**Background**
Nurses, hotel staff and office porters spend much of their day carrying meals, parcels and papers along corridors. We want an indoor delivery robot with two closed compartments, one above the other or side by side, a touchscreen, a stop button and an open tray. It opens only the compartment meant for the person in front of it. We plan 1,500 a year.

**Goals**
- Each compartment takes a box 350 x 330 x 250 mm and 10 kg; the tray takes 3 kg.
- At least 1 m/s on the level, and a 9-hour shift on one charge, at an expected mean draw of 50 W.
- Fully loaded, it climbs and holds on ramps of 1 in 8, and rolls over 10 mm sills.
- Doors open within 4 s and reach no more than 250 mm ahead of the body.
- It senses people, furniture and stair edges, and stops before the edge.
- Staff can push a stopped robot aside, and recover goods if the doors fail.

**Constraints**
- Height up to 1,250 mm; it turns on the spot within a 750 mm circle; empty mass up to 60 kg.
- A closing door presses a 10 mm finger at its free edge with under 50 N. No gap over 6 mm opens at its hinge side. Shut, it holds against a 100 N pull.
- Emergency stop to ISO 13850, acting on wheels and doors.
- Indoor use; compartments wiped daily with disinfectant.
- Our existing dock supplies 29.2 V, 4 A through sprung contacts 96 mm (plus) and 126 mm (minus) above the floor, 17 mm left of centre seen from the robot's front. Minus makes first. The robot may arrive 20 mm off to either side.
- Our standard 10.1 inch screen: frame 250 x 156 x 15 mm, 75 mm VESA holes.
- Factory cost under 4,000 euros, tooling included.
- We assemble and test in house. Regular suppliers cover machining, castings, sheet metal, extrusions, moulded and thermoformed plastics, rubber, electronics, looms, plating and painting.

---

**What the loads come to**

The heaviest case is a 54.5 kg robot with 20 kg in the compartments and 3 kg in the tray: 77.5 kg, or 760 N. A 1 in 8 ramp pulls it back with 760 x 0.124 = 94 N. Two 140 mm wheels share that as 3.3 N m each. A shift takes 9 x 50 = 450 Wh.

**Stacking the compartments**

Side by side, two upright boxes alone make a block of at least 660 x 350 mm. Its 747 mm diagonal leaves no room for walls in the turning circle. I stack them in a body 460 wide and 500 deep. The wheels turn it about a point 20 mm ahead of its centre, so the farthest rear corner swings at √(180² + 220²) + 51 = 335 mm.

The screen lies in a face sloped 21.5 degrees ahead of the tray. Standing on top of this head, it would bring the height to 1,094 + 156 = 1,250 mm before any housing.

**Keeping the drive wheels on the floor**

Six wheels on a rigid base fail at a ramp's foot. With the front wheels 170 mm up the slope and the rear castors 220 mm behind the drive wheels, the drive wheels hang 12 mm in the air. Sprung drive wheels would cure that, but their force is set for one load and hardly follows the payload.

Instead, each side's drive wheel and front wheel share a carrier that rocks on a cross shaft. The drive wheel sits 96 mm behind the pivot and the front wheel 74 mm ahead, so the drive wheel takes 74/170 = 44% of whatever the pivot carries. The ramp foot asks about 5 degrees of rocking; the stops allow 6.2.

The front wheels are omni wheels. A castor with 25 mm of trail swings its contact through 50 mm, from 74 to 24 mm ahead of the pivot, and would leave the drive wheel only 20%.

The shaft is 16 mm stainless steel. If one side takes all 760 N at the wheel, 50 mm outside its support block, the stress is 38,200 N mm / 399 mm³ = 96 MPa (yield about 240).

**Motors, brakes and the stair edge**

Hub motors of 6 N m at 160 rpm give 1.17 m/s and need no belts or gearboxes in the base. Their spring-applied 5 N m brakes give 143 N, 1.5 times what the ramp asks. On the level that stops the full robot in about 0.37 m.

Four range sensors look 20 degrees down from 202 mm above the floor. The front pair meets the floor 555 mm ahead of the front wheels, which leaves 0.16 s to react. A laser scanner looks out of a 19 mm slot between base and cabinet, and a depth camera sits just above its plane.

**Doors that lock by geometry**

One wide door would reach about 400 mm ahead, and a drawer must travel at least the box's 330 mm. Both break the 250 mm limit. Two leaves to a level reach 174 mm. Each pivot stands so near the leaf's outer edge that the gap to the side panel stays under 5 mm.

A motor directly on the hinge would have to hold 100 N x 0.218 m = 22 N m, far beyond a small gearbox. I use a 1 N m worm gear motor, a 37 mm crank and a link to a 50 mm arm on the leaf. Shut and open are the crank's dead centres, so a pull loads the link and hardly turns the crank. The pull puts 650 N in the 14 x 4 mm steel link, which its 20 mm bow turns into roughly 110 MPa (yield 235), before any rise at the inside of the bend. At 10 rpm the half turn takes 3 s.

A tolerance ring between motor and crank slips at 1.5 N m. That limits the push at the leaf's free edge to 9 N at mid-travel, and to under 30 N on a 10 mm finger against the compartment's edge, where the linkage gains force. Between two closing leaves the squeeze acts sideways, with a lever of only 50 to 65 mm, so the ring alone allows about 60 N there.

The drive needs 51 mm above each compartment. If it fails, staff take off the rear panel and reach the goods and the link screws through two hand holes per level.

**A metal frame under plastic covers**

The chassis is 4 mm steel. The decks are 5 mm aluminium: equally stiff steel would be 3.5 mm thick and weigh 6 kg a deck instead of 3, taking the robot past 60 kg. Four aluminium extrusions join the decks; their screw ports save welding and brackets. The two rear posts stand directly over the rear castors.

At this volume the plates are laser cut and, where needed, bent, which needs no stamping dies. Posts, shaft and hubs are turned; carriers and cranks are milled.

The covers and compartment liners are injection moulded ABS, mostly 3 mm. Thermoforming has cheaper tools, but every piece then needs trimming and bonded bosses. The cost aim decides the shapes too: leaves, side panels and belt strips fit left or right when turned over, which saves three moulds. Moulding asks for 0.6 to 1 degree of draft on most walls and ribs thinner than the wall.

**Power and the stop circuit**

A 25.6 V, 20 Ah lithium iron phosphate pack holds 512 Wh. It hangs between the rear castors in a tray under the chassis and slides out to the rear after two hatch screws and two clamp screws. The stop button's two contacts act on two relays in series, so either contact cuts wheels and doors and lets the brakes close. A key switch at the rear frees the brakes for pushing.

The charging bars are 58 mm long, for the 20 mm docking error. Minus stands 3 mm proud and plus lies 2 mm deep, so minus makes first.

**Bought parts**

Motors, wheels, castors, sensors, scanner, camera, computer, motor driver, pack, screen, switches, speakers, bushes and fasteners are bought. The power and door boards are our own.

**Order of assembly**

1. Fit posts, castors, pivot blocks, shaft, carriers and wheels to the chassis, then tray, driver and power board.
2. Lower the base shell with its lid, scanner, lights, contacts and switches.
3. Add the bottom deck with uprights, sensors and sill, then the middle and top decks with their door drives.
4. Screw on the head, built on the bench.
5. Fit side panels, liners and leaves; pin the leaves through the hand holes and close the rear.
6. Slide in the pack and fit the hatch.

**Check against the brief**

- Boxes: met. The narrowest clear space is about 391 x 365 x 280 mm.
- Payload, 10 kg a level and 3 kg in the tray: to be tested.
- Speed: met, 1.17 m/s.
- Shift: met on paper with a new pack, 10.2 h at 50 W. Below 450/512 = 88% of its capacity it falls short; when to replace it has to be worked out.
- Ramp: torque and brakes suffice. Grip is to be tested; I estimate a required friction of 0.4 to 0.5 on 1 in 8, depending on which way the robot faces and rolls.
- Sills: to be tested, rolling and square on. The omni wheels' small rollers are poor at sideways steps. From rest, the front wheels need a push of 0.75 times their load, which may exceed the drive wheels' grip; the run-up has to be worked out.
- Opening only the right compartment: each level has its own drives, but how the robot recognises the person has to be worked out.
- Door time and reach: met, 3 s and 174 mm.
- Finger force: to be tested. It is under 30 N against the compartment's edge. Between two closing leaves the ring alone would allow about 60 N, which is a miss, so the door board limits the motor to 1 N m: 60 x 1 / 1.5 = 40 N.
- Hinge gap: under 5 mm as drawn, or about 5.6 mm with all the play in the fixings. Whether moulding tolerances fit in the last 0.4 mm has to be worked out.
- 100 N pull: to be tested. The crank must stop within about 4.7 degrees short of dead centre (650 N x 37 mm x 113/150 x sin 4.7° = 1.5 N m), or the ring slips.
- Sensing and stair edges: to be tested. Braking needs good floor grip. Down a full ramp the brakes need 1.1 m from top speed, so the robot takes ramps at 0.3 m/s.
- Pushing aside: met with a live pack, the main switch on and the stop button released; missed if the pack has shut itself off. The wheel brakes need a release that works without the pack: a small backup battery, and a button that frees them only while staff hold it. The button's place, within reach of whoever pushes, and the battery's size for both brakes have to be worked out.
- Goods recovery: met for goods that pass a 125 x 165 mm hand hole; missed for a full-size box, which blocks the way to the link screws. Each link needs a release that holds 650 N and that staff can pull from behind, above the box. Its catch and the path of its pull past the door drive have to be worked out.
- Height and turning circle: met as drawn, 1,112 mm and 671 mm.
- Mass: not shown. 54.5 kg leaves 5.5 kg for harness, paint and the parts still missing, which have to be added up.
- Emergency stop: to be tested to ISO 13850. The standard also wants yellow behind the red button, where the head is white; a yellow disc must be added.
- Disinfectant: to be tested. The joints round the hand-hole lids need care in cleaning.
- Screen: met by the VESA bracket.
- Dock: the bars fit its heights, offset and 20 mm error. Whether its contacts spring the 5 mm from minus to plus, and its face clears the socket's cap, has to be measured.
- Cost: not costed; parts, labour and tooling have to be priced before release. Reversible mouldings, flat-cut metal and unsprung carriers serve it.

The carriers have no damping: I estimate that a 51 N forward push on the head lifts the rear castors. Leaning on it could tip it, so the base must grow forward and take the front wheels, on longer carriers, the front range sensors and the camera with it; how far has to be worked out within the 750 mm circle. The cross shaft stays, which keeps load and so grip on the drive wheels, but lets the body nod 6.2 degrees before the carriers' stops bring the front wheels to bear. Drive wheel load is modest, about 35% of the empty weight and less in reverse. There is no bumper, and the camera loses a table top over the last metre, so the computer remembers it. The base needs a contact strip that trips the stop relays, with a speed near people to suit its give. That speed, and the strip's path past the lights, the charging bars and the dock, have to be worked out.

The model that follows doesn't yet have the longer base, contact strip, yellow disc, brake release or link releases. The first three protect people and the others are goals of the brief, so we can't release it for building until it has all five.

design.py (build123d, millimetres) builds the pieces and their assembly, and ends with product, the parts list, where each made piece names the folder of its shop programs. Its other words: bodies: what moves as one, the first standing still; joins: how the copies of a body hold; joints: a tree, each at 0 in the pose drawn; flexible: thin and springy; stops: copies that meet at the end of a range; loops: pins that close a linkage; followers: pushed along until they touch; rolls: how it runs on the floor; cables: drawn only; order: each copy with the way it comes from, and how far; show: about six seconds of the product at work; along: threaded on before the wire is fixed; carries: the load of its use; yearly: how many are made in a year; spec: the ratings, loads, sizes and flows of such a product. Part 1 of 4:

FILE: design.py
"""Indoor delivery robot: hub-motor base on two bogies, two compartments with powered leaves, touchscreen head."""
from math import asin, cos, degrees, radians, sin, tan

from build123d import *


# Covers
WIDTH, DEPTH, CORNER, SEAM = 460, 500, 50, 0.2
SIDE, REAR = WIDTH / 2, DEPTH / 2
WALL, LIP, RIB, LIP_DEPTH = 3, 2.5, 1.8, 10
DRAFT, DEEP_DRAFT = 1, 0.6  # the covers' walls lean a little
BOSS, BOSS_L, PILOT, TAPPING_CLEAR = 7, 12, 2.7, 4  # for 3.5 mm thread-forming screws
CUP, CUP_BORE, CUP_FLOOR = 15, 10, 3.5  # sunk screw seats
CLEAR = {2: 2.4, 3: 3.4, 4: 4.5, 5: 5.5, 6: 6.6, 10: 10.5, 18: 18.5}
TAP_DRILL = {3: 2.5, 4: 3.3, 5: 4.2, 6: 5, 8: 6.8, 10: 8.5}
CLINCH_HOLE, PANEL_HOLE = 4.2, 16.2  # for M3 clinch standoffs; for a 16 mm button or GX16 socket

# Cabinet, symmetric about its middle deck
MID, LEVEL, DECK, CABINET, BELT = 586, 351, 5, 720, 24
DECKS = [MID - LEVEL, MID, MID + LEVEL]
LEVELS = [MID - LEVEL / 2, MID + LEVEL / 2]
ROOM = LEVEL - DECK
SILL_TOP, HEAD_FOOT = MID - CABINET / 2 - SEAM, MID + CABINET / 2 + SEAM
PANEL = (CABINET - BELT) / 2
PANEL_FRONT, LEAF_EDGE, BELT_SEAM, BELT_GROOVE = -186, -189.5, 170, 1.2
STRIP_END = PANEL_FRONT - 2
PANEL_WRAP, COVER_GAP, REAR_GAP = 182, 0.5, 1.2  # the side panels end on the rear face; the gaps take up the long covers' shrinkage
PANEL_BOSS, PANEL_RIBS = 140, (-100, -50, 0, 50, 100)
STRIP_FLANGE, STRIP_SCREWS = 20, [(x, -238) for x in (-150, 0, 150)]
UPRIGHT_X, UPRIGHT_Y, UPRIGHT_L = 210.5, (-158.5, 180), 2 * LEVEL - DECK
UPRIGHT_W, UPRIGHT_POST, UPRIGHT_WEB, UPRIGHT_EDGE = 36, 11, 3, 0.8
PORTS, PORT_THREAD = 25, 14  # the upright's two M5 screw ports
DECK_INSET, DECK_BEND, DECK_FLANGE, DECK_REAR, FLANGE_SCREW = 4, 7, 36, 236, 23
HARNESS, BASE_HARNESS, GROMMET = (0, 220), (0, 210), 20
LINER_W, LINER_H, LINER_DEPTH, LINER_R, LINER_BACK_R, LINER_WALL, VENT = 406, 295, 380, 18, 10, 3.5, 6
LINER_FRONT = UPRIGHT_Y[0] - UPRIGHT_W / 2
LINER_BACK = LINER_FRONT + LINER_DEPTH
LINER_SCREW, LINER_HOLE, LINER_PLAY = 110, 5, 2  # the flange ends short of the deck above
HAND_HOLE, HAND_HOLES, LINER_LID, LID_SCREWS = (125, 165, 20), [(95, -25), (-95, -25)], (150, 225, 8), 200  # they give the goods and the link screws when the doors are dead
LINER_BOSSES = [(x, z + s * LID_SCREWS / 2) for x, z in HAND_HOLES for s in (-1, 1)]
THRESHOLD_W, THRESHOLD_GAP, THRESHOLD_FLARE = 200, 0.4, 5  # the liner's floor runs on to the shut leaves and stops them

# Leaves and their drive, for a right-hand leaf; depths are measured down from the deck above
LEAF_GAP, LEAF_FLOAT = 1.3, 1  # the float takes up the bracket's bends and the decks' spacing; a leaf is drawn midway but rests on its lower collar
LEAF_H = ROOM - 2 * LEAF_GAP
LEAF_FLARE = 0.5  # draft on the leaf's short side
LEAF_BEVEL = (2, 3)  # in the seam: the leaf's outer edge swings 2 mm clear of the side panel
LEAF_BOSSES, LEAF_RIBS, FINGER_W = [(x, z) for x in (70, 180) for z in (-135, 135)], 65, 24
STILE_W, STILE_DEPTH = 30, 28  # the leaf's deep meeting edge
DOOR_STOP, STOP_SLOT = (2 * STILE_W, 18, 3), (7, 5)  # slotted, and set against the shut leaves
DOOR_STOP_Y, DOOR_STOP_SCREWS = STILE_DEPTH + DOOR_STOP[1] / 2 - REAR, (-15, 15)
SLEEVE_D, SLEEVE_L, SLEEVE_BORE, SLEEVE_EDGE, COLLAR, COLLAR_T = 7.97, 6.5, 4.3, 0.3, 12, 1
HINGE_X, HINGE_Y, HINGE_T, HINGE_BEND, HINGE_SLOT, HINGE_EYE, EYE = (124, 190), -237, 4, 4, (240, 30), 10, 8
BUSH_FLANGE, PIVOT_HOLE = 1, 4.2
HINGE_H = ROOM - 2 * (COLLAR_T + BUSH_FLANGE) - LEAF_FLOAT
PIVOT, ARM, ARM_ANGLE, CRANK, LINK = Vector(218, -200), 50, 170, 37, 150  # so near the leaf's edge that the gap to the side panel stays under 5 mm
SWING = 2 * degrees(asin(CRANK / ARM))
STROKE_ANGLE = ARM_ANGLE + SWING / 2 - 90
STROKE = Vector(1, 0).rotate(Axis.Z, STROKE_ANGLE)
LEAF_PIN = PIVOT + Vector(ARM, 0).rotate(Axis.Z, ARM_ANGLE)
SHAFT = LEAF_PIN + STROKE * (LINK - CRANK)  # shut and open are the crank's two dead centres
CRANK_PIN = SHAFT + STROKE * CRANK
CRANK_T, CRANK_HUB, CRANK_NOSE, CRANK_BOSS, CRANK_SEAT, OVERRUN = 8, 11, 9, 14, 8, 4
CLUTCH_D, CLUTCH_L, CLUTCH_PLAY, CLUTCH_SEAT, RING_D, RING_L, RING_BITE = 10, 8.5, 0.03, 7, 11.5, 6, 0.04  # a tolerance ring slips before a forced leaf strips the gears
FLANK = Vector(0, 1).rotate(Axis.Z, -degrees(asin((CRANK_HUB - CRANK_NOSE) / CRANK)))
LINK_T, LINK_W, LINK_END, LINK_BOW = 4, 14, 9, 20
ARM_DEPTH = (ROOM - HINGE_H) / 2 + HINGE_T
CRANK_DEPTH = ARM_DEPTH + SLEEVE_L
BOSS_DEPTH = COLLAR_T + LEAF_FLOAT / 2 + BUSH_FLANGE
LINK_DEPTH = CRANK_DEPTH - SEAM - BUSH_FLANGE
SHEET, DRIVE_DEPTH, DRIVE_WALL, DRIVE_FLANGE, DRIVE_Y, DRIVE_NOSE = 2, 25.5, 168, 192, (-135, -26), (162, -172)
DRIVE_SCREWS = [(s * 183, y) for s in (1, -1) for y in (-120, -41)]
LINK_SLOT, DRIVE_WIRES, DRIVE_GROMMET, SHAFT_HOLE, SWITCH_SLOT = (81, 181, 8), (0, -72), 12, 11, 4
BOARD_T, BOARD_CORNER, BOARD_HOLE, BOARD_LIFT = 1.6, 3, 3.2, 6
DOOR_BOARD, DOOR_BOARD_Y, DOOR_HOLES = (90, 60), -125, [(x, y) for x in (-40.5, 40.5) for y in (-25.5, 25.5)]
DOOR_PLUGS = {"J1": (0, 24), "J2": (22, 24), "J3": (-22, 24), "J4": (39, 10), "J5": (39, -10), "J6": (-39, 10), "J7": (-39, -10)}

# Head
HEAD_TOP, BROW, SLOPE, KNEE, HEAD_EDGE = 1094, 1013, 21.5, 150, 6
TRAY_W, TRAY_Y, TRAY_R, TRAY_DRAFT, TRAY_RIM = 390, (68, 222), 30, 10, 5
TRAY_DEPTH, TRAY_FOOT = 40, 10
WINDOW, WINDOW_Y, WINDOW_R = (230, 136), -154, 2
FACE = Plane((0, WINDOW_Y, BROW + (REAR + WINDOW_Y) * tan(radians(SLOPE))), (1, 0, 0), (0, -sin(radians(SLOPE)), cos(radians(SLOPE))))
SPEAKER, GRILLE_HOLE, GRILLE_PITCH, GRILLE_COLUMNS, GRILLE_ROWS = (163, -33), 1.8, (8.5, 5.8), 9, 11
STOP, GLASS = (0, 48), (228, 133)
SCREEN, GASKET, SQUEEZED, VESA = (250, 156, 15), 3, 2, 75  # frame and foam gasket
SCREEN_BACK = WALL + SQUEEZED + SCREEN[2]
BRACKET_W, BRACKET_HALF, BRACKET_LEG, BRACKET_SCREW, PLUG_WINDOW = 386, 82, 20, (130, 13.5), (50, 40, 5)
BRACKET_FOLDS = [FACE.from_local_coords((0, s * BRACKET_HALF, -SCREEN_BACK)) for s in (-1, 1)]
BRACKET_SCREWS = [(t * BRACKET_SCREW[0], fold.Y + s * BRACKET_SCREW[1], fold.Z) for s, fold in zip((-1, 1), BRACKET_FOLDS) for t in (-1, 1)]
HEAD_POST, HEAD_POSTS = 100, [(s * x, y) for x, y in ((208, -125), (160, 185)) for s in (1, -1)]
HEAD_POST_STEPS, HEAD_POST_THREADS = ((14, HEAD_POST - 10), (9, HEAD_POST)), ((5, 14), (4, 8))
HEAD_BOSSES = BRACKET_SCREWS + [(x, y, DECKS[2] + DECK / 2 + HEAD_POST) for x, y in HEAD_POSTS]
INSERT, INSERT_L, INSERT_BOSS, HEAD_BOSS = 5, 6, 9, 26  # for M4 heat-set inserts
COMPUTER, COMPUTER_Y, COMPUTER_HOLES = (140, 100, 36), 110, (156, 70)

# Base
SKIRT, SHOULDER, BASE_TOP, NECK_TOP, SILL_KNEE = 31, 163, 179, 198, 216
BASE_FLARE, BASE_CHAMFER, SILL_CHAMFER, NECK_INSET, NECK_FRONT, NECK_GAP = 1, 14, 18, 20, -190, 0.5
SLOT_BACK, SLOT_NOTCH = -135, (-115, 8)
SILL_CUPS, SHELL_SCREWS = [(x, y) for x in (-180, 180) for y in (-110, 110)], [(x, y) for x in (-190, 190) for y in (-110, 110)]
LIGHT_Z, LIGHT_H, LIGHT_X, LIGHT_Y = 103, 12, 105, -125
LENS_LAP, LED = 5, (4, 10)
HATCH_FRONT, HATCH_TOP, HATCH_GAP, GROOVE, GROOVE_DEPTH, GROOVE_TICK, TICK_W, PRY_NOTCH = -12, 121, 0.8, 12, 1.2, 174, 2, (3, 9)
HATCH_WALL, HATCH_SHELF, HATCH_X, HATCH_Z, HATCH_PAD = 4.2, 19, 130, 98, 30  # two screws from behind hold the hatch
HATCH_PIN, HATCH_PINS, SLOT_PLAY, SLOT_MOUTH, SLOT_FLARE = (5, 3.5), [(s * 217.5, 70) for s in (1, -1)], 0.4, 55, (2.5, 7)  # its arms slide onto two shoulder screws
TAB_W, TAB_FOOT, TAB_ROOT = 24, 88, 232  # the chassis' tabs for the hatch screws
TONGUE_W, TONGUE_TOP, TICK_DEPTH = 200, 158, 1  # at the rear the hatch rises over the power board's plugs and fuses
BAR_X, BAR, BAR_EDGE, BAR_WINDOW = -17, (58, 10, 8), 1, (64, 16)
BARS = [(126, 2), (96, 7)]  # height and pocket depth: minus stands proud and makes first, plus lies sunk
BAR_SCREWS, BAR_THREAD = 36, 4.5  # the lead is soldered into a third hole between the screws
SOCKET, SOCKET_WINDOW, SOCKET_POCKET = (39, 118), (36, 30, 5), 9
CAP_D, CAP_L, CAP_DROP, CAP_RING, STRAP_T, STRAP_W = 22, 14, 32, 20, 1.5, 4
CARRIER_PLATE, CARRIER_AT = (128, 64, 6), (4, 111)
REAR_Z, SWITCH_X, SENSOR_X = 142, 125, 165  # main switch, push switch and two range sensors in the rear wall
SWITCH_HOLE, SWITCH_PANEL, SWITCH_PAD = 23, 2.3, 32  # a switch snaps into 2.5 mm at most
KEY_HOLE, KEY_NOTCH, KEY_LUG = 22.3, 4.2, 11.35  # for a 22 mm key switch and its lug
CHASSIS_Z, CHASSIS_T, CHASSIS_INSET, NOSE_INSET = 118, 4, 5, 13  # the nose is narrower, to pass the lights
WHEEL_BAY, BAY_R, CONTACT_BAY, CHASSIS_WINDOW, CHASSIS_WINDOW_Y = 148, 4, (160, 90, 6), (160, 70, 20), -145
CHASSIS_WIRES = [(0, -38), (-100, 219)]
LID_Z, LID_INSET, LID_WINDOW, LID_WINDOW_Y = BASE_TOP - WALL - DECK, 17, (160, 250, 20), 40
FLOOR = CHASSIS_Z + CHASSIS_T
POSTS = [(s * x, y) for x, y in ((172, -172), (157, 175)) for s in (1, -1)]  # the rear pair stands over the rear castors
POST_D, POST_NECK, POST_EDGE, POST_L = 20, 16, 0.5, DECKS[0] - DECK / 2 - FLOOR
POST_THREADS, CHIP_ROOM, TOMMY_HOLE, TOMMY_Z = ((10, 15), (5, 14)), 4, 5, 35  # threads by size and depth; a bar in the cross hole holds the post
WHEEL_D, WHEEL_W, WHEEL_Y, TRACK, AXLE, AXLE_FLATS, WHEEL_ROOM = 140, 45, -20, 365, 16, 14, 3.5
BOGIE_X, BOGIE_Y, BOGIE_Z, BOGIE_TILT, OMNI_Y = 146, -116, 84, 6.2, -190  # each side's drive wheel and front omni wheel rock on one carrier
BOGIE_T, BOGIE_NOSE, BOGIE_KNEE, BOGIE_HORN, BOGIE_PAD, BOGIE_FILLET, BOGIE_EDGE, BUSH_SEAT = 25, 15, 45, 44, 14, 8, 3, 18
AXLE_CAP, AXLE_SCREWS, AXLE_PINCH, AXLE_THREAD = (48, BOGIE_T, 10), 32, 0.5, 17  # the cap clamps the axle's flat
BEAM, BEAM_FIT, BEAM_THREAD, END_PLAY, END_WASHER = 16, 0.04, (8, 17), 0.3, (24, 8.4, 2)  # the bogies' cross shaft
BEAM_END = BOGIE_X + BOGIE_T / 2 + BUSH_FLANGE + END_PLAY
BLOCK, BLOCK_HOLES, BLOCK_THREAD, PILLAR, PILLAR_Y = (20, 50, 60), 34, 14, (16, 16, LID_Z - FLOOR), -75
BLOCK_X = 2 * BOGIE_X - BEAM_END - BLOCK[0] / 2
PACK, PACK_Y, PACK_PLAY, PACK_HANDLE, PACK_SOCKET = (165, 200, 85), 107, 1.2, (80, 20, 12), (-58, 55)  # it slides out through the hatch
PACK_FLANGE, PACK_FRONT, PACK_HOLES, PACK_DROP = 107, (150, 58), (194, 80), PACK[2] + PACK_PLAY + SHEET  # the battery's tray
PAD, PAD_Z, PAD_T, PAD_SQUEEZED = (140, 32, 4), 40, 6, 4  # soft foam, 10 kPa as squeezed
CLAMP_W, CLAMP_FOOT, CLAMP_LIP, CLAMP_HOLES = 60, 22, 25, [(-20, 14), (20, 14)]
CAMERA, CAMERA_AT, CAMERA_HOLES = (72, 12, 11), Vector(58, -217.5, 195), 45  # it looks out of the slot's mouth, over the scanner's plane
CAMERA_BRACKET, CAMERA_FOOT, CAMERA_DROP = (60, 22), [(-20, 14), (20, 14)], DECKS[0] - DECK / 2 - CAMERA_AT.Z
CLIFF_X, CLIFF_Y, CLIFF_DROP, CLIFF_DIP, CLIFF_TOE = 120, 195, 30, 20, 8  # the cliff sensors look down through the slot at the floor half a metre away
CLIFF_BRACKET, CLIFF_LIP, CLIFF_FOOT = (30, 30), 14, [(-8, -23), (8, -23)]
CLIFF_WINDOW, CAMERA_WINDOW, WINDOW_EDGE = (36, 62), (76, 19), 229.5  # in the sill's underside
DRIVER, DRIVER_Y, DRIVER_HOLES, UNIT_FLANGE = (130, 96, 31), 35, (144, 60), 4
POWER_BOARD, POWER_BOARD_Y, POWER_HOLES = (190, 90), 157, [(x, y) for x in (-90.5, 0, 90.5) for y in (-40.5, 40.5)]
MINI_FIT, MICRO_FIT, TERMINAL, PEG_HOLE = (4.2, 5.5), (3, 3), (5.08, 0), 3  # a connector's pitch, and that of its rows
AWG16 = 2.4  # over its insulation: the heaviest lead that a Mini-Fit Jr. contact takes
PEGS = {MINI_FIT: (0, 10.05), MICRO_FIT: (2.15, 5.82)}  # a right-angle connector's pegs: in from its end poles, and behind its middle
POWER_PLUGS = {  # x, y and poles in a row; those on the rear edge are plugged in through the hatch
    "J8": (-74, 28.3, 2, MINI_FIT), "J1": (-52, 28.3, 3, MINI_FIT), "J2": (-30, 28.3, 4, MINI_FIT), "J5": (17, 34.6, 6, MICRO_FIT), "J6": (41, 34.6, 5, MICRO_FIT),
    "J3": (68, 28.3, 5, MINI_FIT), "J4": (-26, -38, 2, TERMINAL), "J7": (87, -12, 2, MICRO_FIT), "J9": (87, 2, 3, MICRO_FIT)}
SCANNER, SCANNER_Y, SCANNER_Z, SCANNER_HOLES = (50, 28, 18), -198, 146.5, 36
HANGER_WALL, HANGER_FLANGE, HANGER_HOLES = 28, 51, (84, 30)
DECK_CLIP, LID_CLIPS, CHASSIS_CLIPS = (14, 196), [(x, y) for x in (-100, 100) for y in (-110, 110)], [(x, -10) for x in (103, -103)]

# Bought units
GEARBOX, GEARBOX_MID, GEARBOX_HOLES, MOTOR, MOTOR_SHAFT, SHAFT_FLAT, SHAFT_OUT, FLAT_L = (46, 32, 25), -8.5, (33, 18), (24.4, 31), 6, 5.5, 14, 11
MOTOR_BACK = GEARBOX_MID - GEARBOX[0] / 2 - MOTOR[1]
MOTOR_TAGS = [(MOTOR_BACK - 4, s * 0.33 * MOTOR[0], -GEARBOX[2] / 2) for s in (-1, 1)]
SWITCH, SWITCH_HOLES, LEVER_HINGE, ROLLER_AT, ROLLER = (19.8, 10.2, 6.4), 9.5, Vector(-8.6, 7.6), Vector(16, 3.4), 4.8
LEVER_FREE, LEVER_TRIPPED, LEVER_STOP, PLUNGER_X = 12.5, 3.5, 2, -2.5
SWITCH_TAGS = [(x, -6.1, SWITCH[2] / 2) for x in (-8, 0.8, 8)]
CASTOR_D, CASTOR_W, CASTOR_H, CASTOR_TREAD, CASTOR_TRAIL, CASTOR_PIN, CASTOR_STUD = 75, 54, 88, 18.5, 25, 8, 15
OMNI_D, OMNI_W, OMNI_ROLLER, OMNI_ROLLERS, OMNI_BUSH = 100, 38, (18, 22), 8, (16, 10.2, 42)
SENSOR, SENSOR_L, SENSOR_FLANGE = 18, 35, (24, 3)
SPEAKER_W, SPEAKER_CUT, SPEAKER_HOLES = 52, 48, 42
ROCKER_D, ROCKER_TIP = 19.2, 10
KEY_BEZEL, KEY_BARREL, KEY_LOCK, KEY_DEPTH, KEY_TERMINALS = (30, 9), (22, 16), 19, 45, (20, 30)
CLIPS, CLIP_T, CLIP_LEGS, CLIP_W, CLIP_REACH, WASHER = {"Harness clip": 12, "Cable clip": 6}, 1.2, 2.6, 10, 8, (9, 4.3, 0.8)
SCREW_HEADS = {"ISO4762": {2: (3.8, 2), 4: (7, 4), 5: (8.5, 5), 6: (10, 6), 10: (16, 10)}, "ISO7380": {3: (5.7, 1.65), 4: (7.6, 2.2), 8: (14, 4.4), 10: (17.5, 5.5)}, "ISO10642": {5: (11.2, 3.1)}, "TAPPING": {3.5: (6.6, 2.9)}}

UP, DOWN, AHEAD, BEHIND, RIGHT, LEFT = (0, 0, 1), (0, 0, -1), (0, -1, 0), (0, 1, 0), (1, 0, 0), (-1, 0, 0)
STAND, HANG = (Align.CENTER, Align.CENTER, Align.MIN), (Align.CENTER, Align.CENTER, Align.MAX)
CUT, KEEP = Mode.SUBTRACT, Mode.INTERSECT
SIDES = (1, -1)
HAND = {1: Location(), -1: Rot(0, 180, 0)}  # a left-hand cover is a right-hand one turned over


def at(x, y, z, way=UP):
    return Location(Plane((x, y, z), (0, 1, 0) if way[0] else (1, 0, 0), way))


def grid(dx, dy, x=0, y=0):
    return [(x + s * dx / 2, y + t * dy / 2) for s in SIDES for t in SIDES]


COMPUTER_SCREWS, DRIVER_SCREWS = grid(*COMPUTER_HOLES, 0, COMPUTER_Y), grid(*DRIVER_HOLES, 0, DRIVER_Y)
HANGER_SCREWS, BLOCK_SCREWS = grid(*HANGER_HOLES, 0, SCANNER_Y), grid(2 * BLOCK_X, BLOCK_HOLES, 0, BOGIE_Y)
PILLARS = [(s * BLOCK_X, PILLAR_Y) for s in SIDES]
CLIFFS = [Pos(s * CLIFF_X, -t * CLIFF_Y, DECKS[0] - DECK / 2) * Rot(0, 0, 90 - 90 * t + s * t * CLIFF_TOE) for t in SIDES for s in SIDES]
CAMERA_SEAT = Pos(CAMERA_AT + (0, 0, CAMERA_DROP))
SENSOR_SCREWS = [tuple((p * Pos(hole)).position)[:2] for p, foot in [(p, CLIFF_FOOT) for p in CLIFFS] + [(CAMERA_SEAT, CAMERA_FOOT)] for hole in foot]
TRAY_SCREWS = [(s * PACK_HOLES[0] / 2, PACK_Y + t * PACK_HOLES[1]) for s in SIDES for t in (-1, 0, 1)]
CLAMP_SCREWS, ROOF_STOP = [(x, y + PACK_Y + PACK[1] / 2) for x, y in CLAMP_HOLES], [(x, DOOR_STOP_Y) for x in DOOR_STOP_SCREWS]

CHASSIS_THREADS, LID_THREADS = TRAY_SCREWS + CLAMP_SCREWS + HATCH_PINS + DRIVER_SCREWS + CHASSIS_CLIPS, SHELL_SCREWS + HANGER_SCREWS + LID_CLIPS
SHAFTS = [(s * SHAFT.X, SHAFT.Y) for s in SIDES]
ROOF_THREADS = DRIVE_SCREWS + SHAFTS + ROOF_STOP
DOOR_POSTS, POWER_POSTS = [(x, y + DOOR_BOARD_Y) for x, y in DOOR_HOLES], [(x, y + POWER_BOARD_Y) for x, y in POWER_HOLES]
SPEAKER_SCREWS = [p for s in SIDES for p in grid(SPEAKER_HOLES, SPEAKER_HOLES, s * SPEAKER[0], SPEAKER[1])]


def plan(inset):
    return RectangleRounded(WIDTH - 2 * inset, DEPTH - 2 * inset, CORNER - inset)


def prism(*rows):
    """The robot's plan, through rows of (height, inset)."""
    with BuildPart() as solid:
        for z, inset in rows:
            with BuildSketch(Plane.XY.offset(z)):
                plan(inset)
        loft(ruled=True)
    return solid.part

def block(plane, u0, u1, v0, v1, depth, draft=DRAFT, radius=0):
    """A rectangle on the plane that narrows by the draft as it rises."""
    with BuildPart() as solid:
        with BuildSketch(plane) as base:
            with Locations(((u0 + u1) / 2, (v0 + v1) / 2)):
                Rectangle(u1 - u0, v1 - v0)
            if radius:
                fillet(base.vertices(), radius)
        extrude(amount=depth, taper=draft)
    return solid.part


def peg(d, length, draft=DRAFT):
    """A round pin, d across at its tip on z = 0, that widens toward its root."""
    with BuildPart() as solid:
        Cone(d / 2, d / 2 + length * tan(radians(draft)), length, align=STAND)
    return solid.part


def boss():
    with BuildPart() as stub:
        add(peg(BOSS, BOSS_L))
        add(peg(PILOT + 0.1, BOSS_L, -DEEP_DRAFT), mode=CUT)
    return stub.part


def holes(d, places):
    with Locations(*places):
        Circle(d / 2, mode=CUT)


def bent_section(points, radius, thickness):
    """A sheet's section: points run along the middle of the metal, radius is the inside one."""
    with BuildSketch() as section:
        with BuildLine() as middle:
            FilletPolyline(*points, radius=radius + thickness / 2)
        trace(middle.line, thickness)
    return section.sketch


def hat(wall, flange, height):
    """A hat section of SHEET: floor on 0, walls inside at wall, flanges that end at height."""
    half = [(wall + SHEET / 2, SHEET / 2), (wall + SHEET / 2, height - SHEET / 2), (flange, height - SHEET / 2)]
    return bent_section([(-x, z) for x, z in half[::-1]] + half, SHEET, SHEET)


# Head

def head_body(inset):
    rise = HEAD_TOP - HEAD_FOOT
    brow = BROW - inset / cos(radians(SLOPE))
    knee = (HEAD_TOP - inset - brow) / tan(radians(SLOPE)) - REAR
    with BuildPart() as head:
        add(prism((HEAD_FOOT, inset), (HEAD_TOP, inset + rise * tan(radians(DEEP_DRAFT)))))
        with BuildSketch(Plane.YZ) as side:
            Polygon((-REAR, SKIRT), (DEPTH, SKIRT), (DEPTH, HEAD_TOP - inset), (knee, HEAD_TOP - inset), (-REAR, brow), align=None)
            fillet(side.vertices().sort_by_distance((knee, HEAD_TOP, 0))[0], KNEE - inset)
        extrude(amount=WIDTH, both=True, mode=KEEP)
        roof = [e for f in head.faces() if f.normal_at().Z > 0.5 for e in f.edges()]
        fillet([e for e in roof if roof.count(e) == 1], HEAD_EDGE - inset)
        tray = block(Plane((0, 0, HEAD_TOP), RIGHT, DOWN), -TRAY_W / 2 - inset, TRAY_W / 2 + inset, -TRAY_Y[1] - inset, -TRAY_Y[0] + inset, TRAY_DEPTH + inset, TRAY_DRAFT, TRAY_R + inset)
        add(tray, mode=CUT)
        fillet(head.faces().filter_by(Plane.XY).sort_by(Axis.Z)[1].edges(), TRAY_FOOT + inset)
        fillet(head.faces().filter_by(Plane.XY).sort_by(Axis.Z)[-1].inner_wires()[0].edges(), TRAY_RIM - inset)
    return head.part


def grille():
    """Both speaker grilles on the sloped face, in staggered rows."""
    rows = [(j - (GRILLE_ROWS - 1) / 2, GRILLE_COLUMNS - j % 2) for j in range(GRILLE_ROWS)]
    return [(s * SPEAKER[0] + (i - (n - 1) / 2) * GRILLE_PITCH[0], SPEAKER[1] + j * GRILLE_PITCH[1]) for s in SIDES for j, n in rows for i in range(n)]


def insert_boss():
    with BuildPart() as stub:
        add(peg(INSERT_BOSS, HEAD_BOSS))
        add(peg(INSERT - 0.4, HEAD_BOSS, -DRAFT), mode=CUT)
        Cylinder(INSERT / 2, INSERT_L + 1, align=STAND, mode=CUT)
    return stub.part


def make_head_shell(drilled=True):
    with BuildPart() as room:
        add(head_body(WALL))
        with Locations(*HEAD_BOSSES):
            add(insert_boss(), mode=CUT)
    with BuildPart() as head:
        add(head_body(0))
        add(room.part, mode=CUT)
        reach = WINDOW[1] / 2 * cos(radians(SLOPE))
        add(block(Plane.XY.offset(BROW), -WINDOW[0] / 2 - 0.5, WINDOW[0] / 2 + 0.5, WINDOW_Y - reach - 0.2, WINDOW_Y + reach + 0.7, HEAD_TOP - BROW, DEEP_DRAFT, WINDOW_R), mode=CUT)
        with Locations(*[FACE.from_local_coords(p) for p in grille()]):
            Cylinder(GRILLE_HOLE / 2, 4 * WALL, mode=CUT)
        if drilled:
            with Locations((*STOP, HEAD_TOP)):
                Hole(PANEL_HOLE / 2, WALL + 1)
    return head.part


def make_screen_gasket():
    with BuildPart() as gasket:
        with BuildSketch():
            RectangleRounded(SCREEN[0] - 2, SCREEN[1] - 2, 4)
            RectangleRounded(WINDOW[0] + 2, WINDOW[1] + 2, 2, mode=CUT)
        extrude(amount=GASKET)
    return gasket.part


def make_screen_bracket():
    """Its top face lies on z = 0, under the screen; both legs are level in the head."""
    fold = BRACKET_HALF
    drop = SHEET / 2 * tan(radians(SLOPE / 2))
    leg = Vector(BRACKET_LEG, 0).rotate(Axis.Z, -SLOPE)
    front, rear = Vector(-fold - drop, -SHEET / 2), Vector(fold - drop, -SHEET / 2)
    with BuildPart() as bracket:
        with BuildSketch(Plane.YZ):
            add(bent_section([front - leg, front, rear, rear + leg], SHEET, SHEET))
        extrude(amount=BRACKET_W / 2, both=True)
        with BuildSketch():
            RectangleRounded(*PLUG_WINDOW)
        extrude(amount=-SHEET, mode=CUT)
        with Locations(*grid(VESA, VESA)):  # VESA 75
            Hole(CLEAR[4] / 2)
        with Locations(*[(s * SPEAKER[0], SPEAKER[1]) for s in SIDES]):
            Hole(SPEAKER_CUT / 2)
        with Locations(*SPEAKER_SCREWS):
            Hole(CLEAR[3] / 2)
        with Locations(*[FACE.offset(-SCREEN_BACK).location.inverse() * Pos(p) for p in BRACKET_SCREWS]):
            Hole(CLEAR[4] / 2)
    return bracket.part


# Cabinet

def side_body(height):
    with BuildPart() as body:
        add(prism((-height, 0), (height, 0)))
        add(block(Plane.YZ.offset(PANEL_WRAP), PANEL_FRONT - 0.4, DEPTH, (COVER_GAP - height) / 2, (height - COVER_GAP) / 2, CORNER, DEEP_DRAFT), mode=KEEP)
        if height == BELT:
            with Locations(*[(SIDE, s * BELT_SEAM) for s in SIDES]):
                Box(BELT_GROOVE, BELT_GROOVE, 2 * BELT, mode=CUT)
    return body.part


def side_cover(height, bosses, ribs):
    """A right-hand cover that wraps the rear corner, with lips along its top and foot."""
    root = Plane.YZ.offset(PANEL_WRAP)
    with BuildPart() as room:
        add(block(root, -DEPTH, DEPTH, LIP - height / 2, height / 2 - LIP, CORNER, DEEP_DRAFT))
        add(block(root, -DEPTH, LINER_FRONT + WALL, -height, height, CORNER))
        add(prism((-height, LIP_DEPTH), (height, LIP_DEPTH)))
        add(prism((-height, WALL), (height, WALL)), mode=KEEP)
        with Locations(*[at(UPRIGHT_X + UPRIGHT_POST / 2, y, z, RIGHT) for y in UPRIGHT_Y for z in bosses]):
            add(boss(), mode=CUT)
        for z in ribs:
            add(block(Plane((SIDE, 0, z), BEHIND, LEFT), *UPRIGHT_Y, -RIB / 2, RIB / 2, SIDE - UPRIGHT_X - UPRIGHT_POST / 2 - SEAM), mode=CUT)
    with BuildPart() as cover:
        add(side_body(height))
        add(room.part, mode=CUT)
    return cover.part


def make_side_panel():
    return side_cover(PANEL, (-PANEL_BOSS, PANEL_BOSS), PANEL_RIBS)


def make_belt():
    return side_cover(BELT, (0,), ())


REAR_SCREWS, REAR_SEAT = [(x, z + level - MID) for level in LEVELS for x, z in LINER_BOSSES], LINER_BACK + SHEET


def rear_body(inset):
    x, z = PANEL_WRAP - REAR_GAP - inset, CABINET / 2 + SEAM - REAR_GAP - inset
    return block(Plane((0, REAR - LIP_DEPTH, 0), RIGHT, BEHIND), -x, x, -z, z, LIP_DEPTH - inset)


def rear_cups(inset):
    return [at(x, REAR_SEAT + inset, z, BEHIND) * peg(CUP_BORE if inset else CUP, REAR - REAR_SEAT - inset) for x, z in REAR_SCREWS]


def make_rear_panel():
    with BuildPart() as panel:
        add(rear_body(0))
        add(rear_body(WALL), mode=CUT)
        add(rear_cups(0))
        add(rear_cups(WALL), mode=CUT)
        with Locations(*[at(x, REAR_SEAT + WALL, z, BEHIND) for x, z in REAR_SCREWS]):
            Hole(CLEAR[4] / 2, WALL)
    return panel.part


def make_liner_lid():
    """It shuts a hand hole in the liner's back, and comes away with the rear panel."""
    with BuildPart() as lid:
        with BuildSketch():
            RectangleRounded(*LINER_LID)
            holes(CLEAR[4], [(0, s * LID_SCREWS / 2) for s in SIDES])
        extrude(amount=SHEET)
    return lid.part


STRIP_H = (CABINET - 2 * LEVEL + DECK) / 2 - SEAM
STRIP_SEAT = STRIP_H - DECK
PIVOTS = [(s * PIVOT.X, PIVOT.Y) for s in SIDES]


def strip_body():
    with BuildPart() as body:
        add(prism((0, SEAM), (STRIP_H, 0)))
        add(block(Plane((0, 0, STRIP_H), RIGHT, DOWN), -WIDTH, WIDTH, -STRIP_END, DEPTH, STRIP_H), mode=KEEP)
        add(prism((0, WALL), (STRIP_SEAT - WALL, WALL + SEAM)), mode=CUT)
    return body.part


def make_door_strip():
    """The strip under the lower leaves; turned over, the one above the upper leaves."""
    with BuildPart() as strip:
        add(strip_body())
        add(prism((STRIP_SEAT, WALL + SEAM), (STRIP_H, WALL)), mode=CUT)
        add(prism((0, STRIP_FLANGE + SEAM), (STRIP_H, STRIP_FLANGE)), mode=CUT)
        with Locations(*STRIP_SCREWS):
            Hole(CLEAR[4] / 2)
        with Locations(*PIVOTS):
            Hole(CLEAR[6] / 2)
    return strip.part


def sill_cups(inset):
    seat = DECKS[0] - DECK / 2 - inset
    return [at(x, y, seat, DOWN) * peg(CUP_BORE if inset else CUP, seat - NECK_TOP) for x, y in [*SILL_CUPS, (0, 0)]]


def sill_body(inset):
    lean = inset * tan(radians(22.5))
    return prism((NECK_TOP + inset, SILL_CHAMFER + lean), (SILL_KNEE + lean, SEAM + inset), (SILL_TOP, inset))


def make_sill():
    """The cabinet's chamfered foot; its neck stops short of the front to leave the scanner's slot."""
    foot = BASE_TOP + NECK_GAP
    with BuildPart() as neck:
        add(prism((foot, NECK_INSET + 0.3), (NECK_TOP, NECK_INSET)))
        add(prism((foot, NECK_INSET + LIP - 0.3), (NECK_TOP, NECK_INSET + LIP)), mode=CUT)
        add(block(Plane.XY.offset(foot), -WIDTH, WIDTH, -DEPTH, NECK_FRONT, NECK_TOP - foot), mode=CUT)
        for s in SIDES:
            add(block(Plane((s * CLIFF_X, 0, foot)), -CLIFF_WINDOW[0] / 2 - LIP, CLIFF_WINDOW[0] / 2 + LIP, 0, DEPTH, NECK_TOP - foot), mode=CUT)
    with BuildPart() as sill:
        add(sill_body(0))
        add(sill_body(WALL), mode=CUT)
        add(neck.part)
        add(sill_cups(0))
        add(sill_cups(CUP_FLOOR), mode=CUT)
        with Locations(*SILL_CUPS):
            Hole(CLEAR[4] / 2)
        with Locations(*POSTS):
            Hole(POST_NECK / 2 + 1)
        with Locations(BASE_HARNESS):
            Hole(GROMMET / 2 + 2)
        with BuildSketch(Plane.XY.offset(NECK_TOP)):
            with Locations(*grid(2 * CLIFF_X, 2 * WINDOW_EDGE - CLIFF_WINDOW[1])):
                RectangleRounded(*CLIFF_WINDOW, 1)
            with Locations((CAMERA_AT.X, CAMERA_WINDOW[1] / 2 - WINDOW_EDGE)):
                RectangleRounded(*CAMERA_WINDOW, 1)
        extrude(amount=WALL, mode=CUT)
    return sill.part


UPRIGHT_PORTS = [(s * UPRIGHT_X, y + t * PORTS / 2) for s in SIDES for y in UPRIGHT_Y for t in SIDES]
PANELS = [s * (BELT + PANEL) / 2 for s in SIDES]
COVER_SCREWS = [z + s * PANEL_BOSS for z in PANELS for s in SIDES]
LINER_SCREWS = [level - MID + s * LINER_SCREW for level in LEVELS for s in SIDES]


def upright_section():
    with BuildSketch() as section:
        Rectangle(UPRIGHT_POST, UPRIGHT_W)
        with Locations((-UPRIGHT_WEB, 0)):
            Rectangle(UPRIGHT_POST, UPRIGHT_W - 2 * UPRIGHT_POST, mode=CUT)
        fillet(section.vertices(), UPRIGHT_EDGE)
        holes(TAP_DRILL[5], [(0, s * PORTS / 2) for s in SIDES])
    return section.sketch


def make_upright():
    with BuildPart() as upright:
        with BuildSketch():
            add(upright_section())
        extrude(amount=UPRIGHT_L / 2, both=True)
        with Locations(*[at(0, t * PORTS / 2, s * UPRIGHT_L / 2, (0, 0, s)) for s in SIDES for t in SIDES]):
            Hole(5 / 2, PORT_THREAD)
        with Locations(*[at(0, 0, z, RIGHT) for z in (0, *COVER_SCREWS)]):
            Hole(TAPPING_CLEAR / 2)
        with Locations(*[at(0, t * PORTS / 2, -FLANGE_SCREW, RIGHT) for t in SIDES]):
            Hole(5 / 2)
        with Locations(*[at(0, t * UPRIGHT_W / 2, z, (0, t, 0)) for t in SIDES for z in LINER_SCREWS]):
            Hole(4 / 2, UPRIGHT_POST)
    return upright.part


def end_deck():
    plan(DECK_INSET)
    with Locations((0, DECK_REAR)):
        Rectangle(WIDTH, DEPTH, align=(Align.CENTER, Align.MIN), mode=CUT)
    holes(CLEAR[5], UPRIGHT_PORTS)
    holes(4, PIVOTS + STRIP_SCREWS)
    holes(GROMMET, [HARNESS])


def make_bottom_deck():
    with BuildPart() as deck:
        with BuildSketch():
            end_deck()
            holes(4, SILL_CUPS + SENSOR_SCREWS)
        extrude(amount=DECK / 2, both=True)
        with Locations(*[(x, y, DECK / 2) for x, y in POSTS]):
            CounterSinkHole(CLEAR[5] / 2, SCREW_HEADS["ISO10642"][5][0] / 2, counter_sink_angle=90)
    return deck.part


def make_top_deck():
    with BuildPart() as deck:
        with BuildSketch():
            end_deck()
            holes(4, ROOF_THREADS + COMPUTER_SCREWS + [DECK_CLIP])
            holes(CLEAR[5], HEAD_POSTS)
        extrude(amount=DECK / 2, both=True)
    return deck.part


def make_middle_deck():
    """A pan between the uprights; its nose shows between the leaves as the white strip."""
    web = UPRIGHT_X - UPRIGHT_POST / 2 - DECK / 2
    flat = web - DECK / 2 - DECK_BEND
    with BuildPart() as deck:
        with BuildSketch(Plane.XZ.offset(-LINER_FRONT)):
            add(bent_section([(-web, -DECK_FLANGE), (-web, 0), (web, 0), (web, -DECK_FLANGE)], DECK_BEND, DECK))
        extrude(amount=LINER_FRONT - UPRIGHT_Y[1] - UPRIGHT_W / 2)
        with BuildSketch():
            plan(SEAM)
            with Locations((0, STRIP_END)):
                Rectangle(WIDTH, DEPTH, align=(Align.CENTER, Align.MIN), mode=CUT)
            RectangleRounded(2 * flat - DECK, 2 * DECK_REAR, 10)
        extrude(amount=DECK / 2, both=True)
        for d, places in ((PIVOT_HOLE, PIVOTS), (4, ROOF_THREADS), (GROMMET, [HARNESS])):
            with Locations(*places):
                Hole(d / 2)
        with Locations(*[at(0, y, -FLANGE_SCREW, RIGHT) for x, y in UPRIGHT_PORTS if x > 0]):
            Hole(CLEAR[5] / 2)
    return deck.part


def liner_body(inset):
    """Its floor lies flat on the deck, so the roof takes the draft of both."""
    lean = LINER_DEPTH * tan(radians(DEEP_DRAFT))
    with BuildPart() as tub:
        for y, less in ((LINER_FRONT - WALL, 0), (LINER_BACK - inset, 2 * lean)):
            with BuildSketch(Plane.XZ.offset(-y)):
                with Locations((0, (LINER_H - less - ROOM) / 2)):
                    RectangleRounded(LINER_W - less - 2 * inset, LINER_H - less - 2 * inset, LINER_R - inset)
        loft(ruled=True)
        fillet(tub.faces().sort_by(Axis.Y)[-1].edges(), LINER_BACK_R - inset)
    return tub.part


VENT_SEAT = at(0, LINER_BACK, (LINER_H - ROOM) / 2, BEHIND)


def make_liner(drilled=True):
    with BuildPart() as liner:
        add(liner_body(0))
        with BuildSketch(Plane.XZ.offset(-LINER_FRONT)):
            with Locations((0, -LINER_PLAY / 2)):
                Rectangle(WIDTH - 2 * DECK_INSET, ROOM - LINER_PLAY)
            holes(LINER_HOLE, grid(2 * UPRIGHT_X, 2 * LINER_SCREW))
            with Locations(*[(s * (LINK_SLOT[0] + LINK_SLOT[1]) / 2, ROOM / 2 - LINK_DEPTH + LINK_T / 2) for s in SIDES]):
                RectangleRounded(LINK_SLOT[1] - LINK_SLOT[0], LINK_SLOT[2], 1, mode=CUT)
        extrude(amount=WALL)
        with BuildSketch(Plane((0, LINER_FRONT, -ROOM / 2), LEFT, UP)):
            Trapezoid(THRESHOLD_W, REAR + LINER_FRONT - STILE_DEPTH - THRESHOLD_GAP, 90 - THRESHOLD_FLARE, align=(Align.CENTER, Align.MIN))
        extrude(amount=LINER_WALL)
        add(liner_body(LINER_WALL), mode=CUT)
        for x, z in HAND_HOLES:
            w, h, r = HAND_HOLE
            add(block(Plane((x, LINER_BACK, z), RIGHT, AHEAD), -w / 2, w / 2, -h / 2, h / 2, LINER_WALL, 2 * DRAFT, r), mode=CUT)
        with Locations(*[at(x, LINER_BACK - BOSS_L, z, BEHIND) for x, z in LINER_BOSSES]):
            with Locations((0, 0, -LIP)):
                add(peg(BOSS, BOSS_L, 2 * DRAFT))
            add(peg(PILOT - 0.3, BOSS_L), mode=CUT)
        if drilled:
            with Locations(VENT_SEAT):
                Hole(VENT / 2, LINER_WALL)
    return liner.part

# Leaves

def leaf_body(inset, lip=0):
    """A right-hand leaf; its short side flares a little, for draft."""
    with BuildPart() as body:
        with BuildSketch() as outline:
            Polygon((0, inset - REAR), (SIDE - LEAF_FLARE - inset, inset - REAR), (SIDE + LEAF_FLARE / 2 - inset, LEAF_EDGE), (0, LEAF_EDGE), align=None)
            fillet(outline.vertices().group_by(Axis.Y)[0].sort_by(Axis.X)[-1], CORNER - inset)
        extrude(amount=LEVEL, both=True)
        add(block(Plane.XZ.offset(-LEAF_EDGE), SEAM + lip, WIDTH, lip - LEAF_H / 2, LEAF_H / 2 - lip, REAR + LEAF_EDGE, DEEP_DRAFT), mode=KEEP)
    return body.part

def make_leaf():
    with BuildPart() as room:
        add(leaf_body(WALL, -1))
        with Locations((0, LIP_DEPTH - REAR)):
            Box(2 * WIDTH, DEPTH, 2 * LEVEL, align=(Align.CENTER, Align.MIN, Align.CENTER), mode=KEEP)
        add(block(Plane((0, -REAR, 0), RIGHT, BEHIND), -SIDE, STILE_W, -LEVEL, LEVEL, STILE_DEPTH), mode=CUT)
        add(leaf_body(WALL, LIP))
        with Locations(*[at(x, HINGE_Y, z, AHEAD) for x, z in LEAF_BOSSES]):
            add(boss(), mode=CUT)
        for z in (-LEAF_RIBS, 0, LEAF_RIBS):
            add(block(Plane((0, -REAR, z), RIGHT, BEHIND), 0, SIDE, -RIB / 2, RIB / 2, REAR + HINGE_Y - SEAM), mode=CUT)
    with BuildPart() as leaf:
        add(leaf_body(0))
        back = leaf.faces().sort_by(Axis.Y)[-1]
        chamfer(back.edges().sort_by(Axis.X)[-1], *LEAF_BEVEL, reference=back)
        add(room.part, mode=CUT)
    return leaf.part


def make_hinge_bracket():
    """Both hinge arms in one U, so that the pivots stay in line; two fingers back the leaf."""
    web, arm, root = HINGE_Y + HINGE_T / 2, (HINGE_H - HINGE_T) / 2, HINGE_Y + HINGE_T + HINGE_BEND + 2
    with BuildPart() as bracket:
        with BuildSketch(Plane.YZ.offset(HINGE_X[0])):
            add(bent_section([(root, -arm), (web, -arm), (web, arm), (root, arm)], HINGE_BEND, HINGE_T))
        extrude(amount=HINGE_X[1] - HINGE_X[0])
        with BuildSketch(*[Plane.XY.offset(s * arm) for s in SIDES]):
            Polygon((HINGE_X[0], root), (HINGE_X[1], root), (PIVOT.X, PIVOT.Y - EYE), (PIVOT.X, PIVOT.Y + EYE), (LEAF_PIN.X, LEAF_PIN.Y + EYE), (LEAF_PIN.X - EYE, LEAF_PIN.Y), align=None)
            with Locations(PIVOT, LEAF_PIN):
                Circle(EYE)
            holes(HINGE_EYE, [PIVOT])
            holes(4, [LEAF_PIN])
        extrude(amount=HINGE_T / 2, both=True)
        with BuildSketch(Plane.XZ.offset(-HINGE_Y)):
            for x, z in LEAF_BOSSES[:2]:
                SlotCenterPoint(((x + HINGE_X[0]) / 2, z), (x, z), FINGER_W)
        extrude(amount=-HINGE_T)
        with BuildSketch(Plane.XZ.offset(-HINGE_Y)):
            with Locations((sum(HINGE_X) / 2, 0)):
                SlotOverall(*HINGE_SLOT, rotation=90)
            with Locations(*LEAF_BOSSES):
                Circle(TAPPING_CLEAR / 2)
        extrude(amount=-HINGE_T, mode=CUT)
    return bracket.part


def make_pivot_sleeve():
    with BuildPart() as sleeve:
        Cylinder(COLLAR / 2, COLLAR_T, align=STAND)
        Cylinder(SLEEVE_D / 2, COLLAR_T + SLEEVE_L, align=STAND)
        chamfer(sleeve.edges().filter_by(GeomType.CIRCLE).sort_by(Axis.Z)[-1], SLEEVE_EDGE)
        Hole(SLEEVE_BORE / 2)
    return sleeve.part


def make_door_stop():
    with BuildPart() as stop:
        with BuildSketch():
            RectangleRounded(*DOOR_STOP)
            with Locations(*[(x, 0) for x in DOOR_STOP_SCREWS]):
                SlotOverall(*STOP_SLOT, rotation=90, mode=CUT)
        extrude(amount=DECK)
    return stop.part


def make_link():
    """Bowed, so that it clears the crank's boss when the leaf is shut."""
    with BuildPart() as link:
        with BuildSketch():
            add(bent_section([(0, 0), (LINK - CRANK, LINK_BOW), (LINK, 0)], LINK_W, LINK_W))
            with Locations((0, 0), (LINK, 0)):
                Circle(LINK_END)
            holes(HINGE_EYE, [(0, 0), (LINK, 0)])
        extrude(amount=LINK_T)
    return link.part


def make_crank():
    """Its nose is the cam for both limit switches; its boss runs on a pin under the deck, which takes the link's force off the motor."""
    with BuildPart() as crank:
        with BuildSketch():
            with BuildLine():
                a, b = FLANK * CRANK_HUB, Vector(CRANK, 0) + FLANK * CRANK_NOSE
                Line(a, b)
                ThreePointArc(b, (CRANK + CRANK_NOSE, 0), (b.X, -b.Y))
                Line((b.X, -b.Y), (a.X, -a.Y))
                ThreePointArc((a.X, -a.Y), (-CRANK_HUB, 0), a)
            make_face()
            holes(4, [(CRANK, 0)])
        extrude(amount=-CRANK_T)
        Cylinder(CRANK_BOSS / 2, CRANK_DEPTH - BOSS_DEPTH, align=STAND)
        with Locations((0, 0, CRANK_DEPTH - BOSS_DEPTH - CRANK_SEAT)):
            Cylinder(HINGE_EYE / 2, CRANK_SEAT, align=STAND, mode=CUT)
            CounterSinkHole(CLEAR[6] / 2, HINGE_EYE / 2, counter_sink_angle=140)
        with Locations(at(0, 0, -CRANK_T, DOWN)):
            Hole(RING_D / 2, CLUTCH_SEAT)
    return crank.part


def clutch_bore():
    """The motor's 6 mm D-shaft, with room for the retaining compound."""
    with BuildSketch() as bore:
        Circle(MOTOR_SHAFT / 2 + CLUTCH_PLAY)
        with Locations((-SHAFT_FLAT - CLUTCH_PLAY, 0)):
            Rectangle(MOTOR_SHAFT, MOTOR_SHAFT, mode=CUT)
    return bore.sketch


def make_clutch_hub():
    with BuildPart() as hub:
        Cylinder(CLUTCH_D / 2, CLUTCH_L, align=STAND)
        chamfer(hub.edges().filter_by(GeomType.CIRCLE).sort_by(Axis.Z)[-1], POST_EDGE)
        extrude(clutch_bore(), CLUTCH_L, mode=CUT)
    return hub.part


def crank_stop(side, end):
    """A post that the crank's flank meets just past a dead centre (1 shut, -1 open)."""
    touch = Vector(CRANK, 0) + FLANK * (CRANK_NOSE + CLINCH_HOLE / 2)
    post = SHAFT + Vector(touch.X, -end * touch.Y).rotate(Axis.Z, STROKE_ANGLE + 90 - end * (90 + OVERRUN))
    return side * post.X, post.Y


def limit_switch(side, end):
    """Its place on the drive bracket: the roller meets the crank's nose at a dead centre (1 shut, -1 open)."""
    roller = LEVER_HINGE + ROLLER_AT.rotate(Axis.Z, LEVER_TRIPPED)
    return Pos(side * SHAFT.X, SHAFT.Y) * Rot(0, 0, side * (STROKE_ANGLE - 90) + 90 + 90 * end) * Pos(-roller.X, -roller.Y - CRANK - CRANK_NOSE - ROLLER / 2)


MOTOR_SCREWS = [(s * x, y) for s in SIDES for x, y in grid(*GEARBOX_HOLES, SHAFT.X + GEARBOX_MID, SHAFT.Y)]
CRANK_STOPS = [crank_stop(s, end) for s in SIDES for end in SIDES]


def make_drive_bracket():
    """The motors are lined up with the deck's pins in a jig; each switch is then set in its slots."""
    with BuildPart() as bracket:
        with BuildSketch(Plane.XZ.offset(-DRIVE_Y[1])):
            add(hat(DRIVE_WALL, DRIVE_FLANGE, DRIVE_DEPTH))
        extrude(amount=DRIVE_Y[1] - DRIVE_Y[0])
        with BuildSketch():
            with Locations((0, DRIVE_Y[0])):
                RectangleRounded(2 * DRIVE_NOSE[0], 2 * (DRIVE_Y[0] - DRIVE_NOSE[1]), 5)
        extrude(amount=SHEET)
        for d, places in ((CLEAR[4], DRIVE_SCREWS), (SHAFT_HOLE, SHAFTS), (CLEAR[3], MOTOR_SCREWS), (CLINCH_HOLE, DOOR_POSTS + CRANK_STOPS), (DRIVE_GROMMET, [DRIVE_WIRES])):
            with Locations(*places):
                Hole(d / 2)
        with BuildSketch():
            with Locations(*[limit_switch(s, end) for s in SIDES for end in SIDES]), GridLocations(SWITCH_HOLES, 0, 2, 1):
                SlotOverall(SWITCH_SLOT, CLEAR[2], rotation=90)
        extrude(amount=SHEET, mode=CUT)
    return bracket.part


def circuit_board(size, screws, pegs=()):
    with BuildPart() as board:
        with BuildSketch():
            RectangleRounded(*size, BOARD_CORNER)
            holes(BOARD_HOLE, screws)
            if pegs:
                holes(PEG_HOLE, pegs)
        extrude(amount=BOARD_T)
    return board.part


def make_door_board():
    return circuit_board(DOOR_BOARD, DOOR_HOLES)


def make_power_board():
    pegs = {(x + s * (poles > 2) * ((poles - 1) * kind[0] / 2 - PEGS[kind][0]), y + PEGS[kind][1]) for x, y, poles, kind in POWER_PLUGS.values() if y > 20 for s in SIDES}
    return circuit_board(POWER_BOARD, POWER_HOLES, sorted(pegs))


# Base

def base_inset(z):
    return (z - SKIRT) * tan(radians(DEEP_DRAFT)) - BASE_FLARE


def base_body(inset):
    lean = inset * tan(radians(22.5))
    return prism((SKIRT, base_inset(SKIRT) + inset), (SHOULDER - lean, base_inset(SHOULDER - lean) + inset), (BASE_TOP - inset, BASE_CHAMFER + lean))


def rear_seat(x, z=REAR_Z):
    return at(x, REAR - base_inset(z), z, BEHIND) * Rot(DEEP_DRAFT, 0, 0)


SWITCH_SEAT, PUSH_SEAT, REAR_SENSORS = rear_seat(-SWITCH_X), rear_seat(SWITCH_X) * Rot(0, 0, 90), [rear_seat(s * SENSOR_X) for s in SIDES]
REAR_HOLES = ((SWITCH_HOLE, [SWITCH_SEAT]), (KEY_NOTCH, [PUSH_SEAT * Pos(0, KEY_LUG)]), (KEY_HOLE, [PUSH_SEAT]), (CLEAR[SENSOR], REAR_SENSORS))
HATCH_SEATS = [rear_seat(s * HATCH_X, HATCH_Z) for s in SIDES]
TAB_SEATS = [Pos(0, 0, -CHASSIS_Z) * seat * Pos(0, 0, -HATCH_WALL) for seat in HATCH_SEATS]


def base_inside():
    """The shell's hollow, with a thinner patch of wall for each switch."""
    half = SWITCH_PAD / 2
    with BuildPart() as room:
        add([block(Plane((s * SWITCH_X, 0, HATCH_TOP - 1)), -half, half, 0, DEPTH, REAR_Z + half - HATCH_TOP) for s in SIDES])
        add(base_body(SWITCH_PANEL), mode=KEEP)
        add(base_body(WALL))
    return room.part


def tongue_room(gap):
    return block(Plane.XY.offset(SKIRT), gap - TONGUE_W / 2, TONGUE_W / 2 - gap, 0, DEPTH, TONGUE_TOP - SKIRT - gap, DEEP_DRAFT)


def hatch_room(gap):
    """The cut-out for the hatch, less gap all round."""
    lean = (HATCH_TOP - SKIRT) * tan(radians(DEEP_DRAFT))
    with BuildPart() as room:
        with BuildSketch(Plane.YZ) as side:
            Polygon((HATCH_FRONT + gap, SKIRT), (DEPTH, SKIRT), (DEPTH, HATCH_TOP - gap), (HATCH_FRONT + gap + lean, HATCH_TOP - gap), align=None)
            fillet(side.vertices().sort_by_distance((HATCH_FRONT, HATCH_TOP, 0))[0], GROOVE - 1 - gap)
        extrude(amount=WIDTH, both=True)
        add(tongue_room(gap))
    return room.part
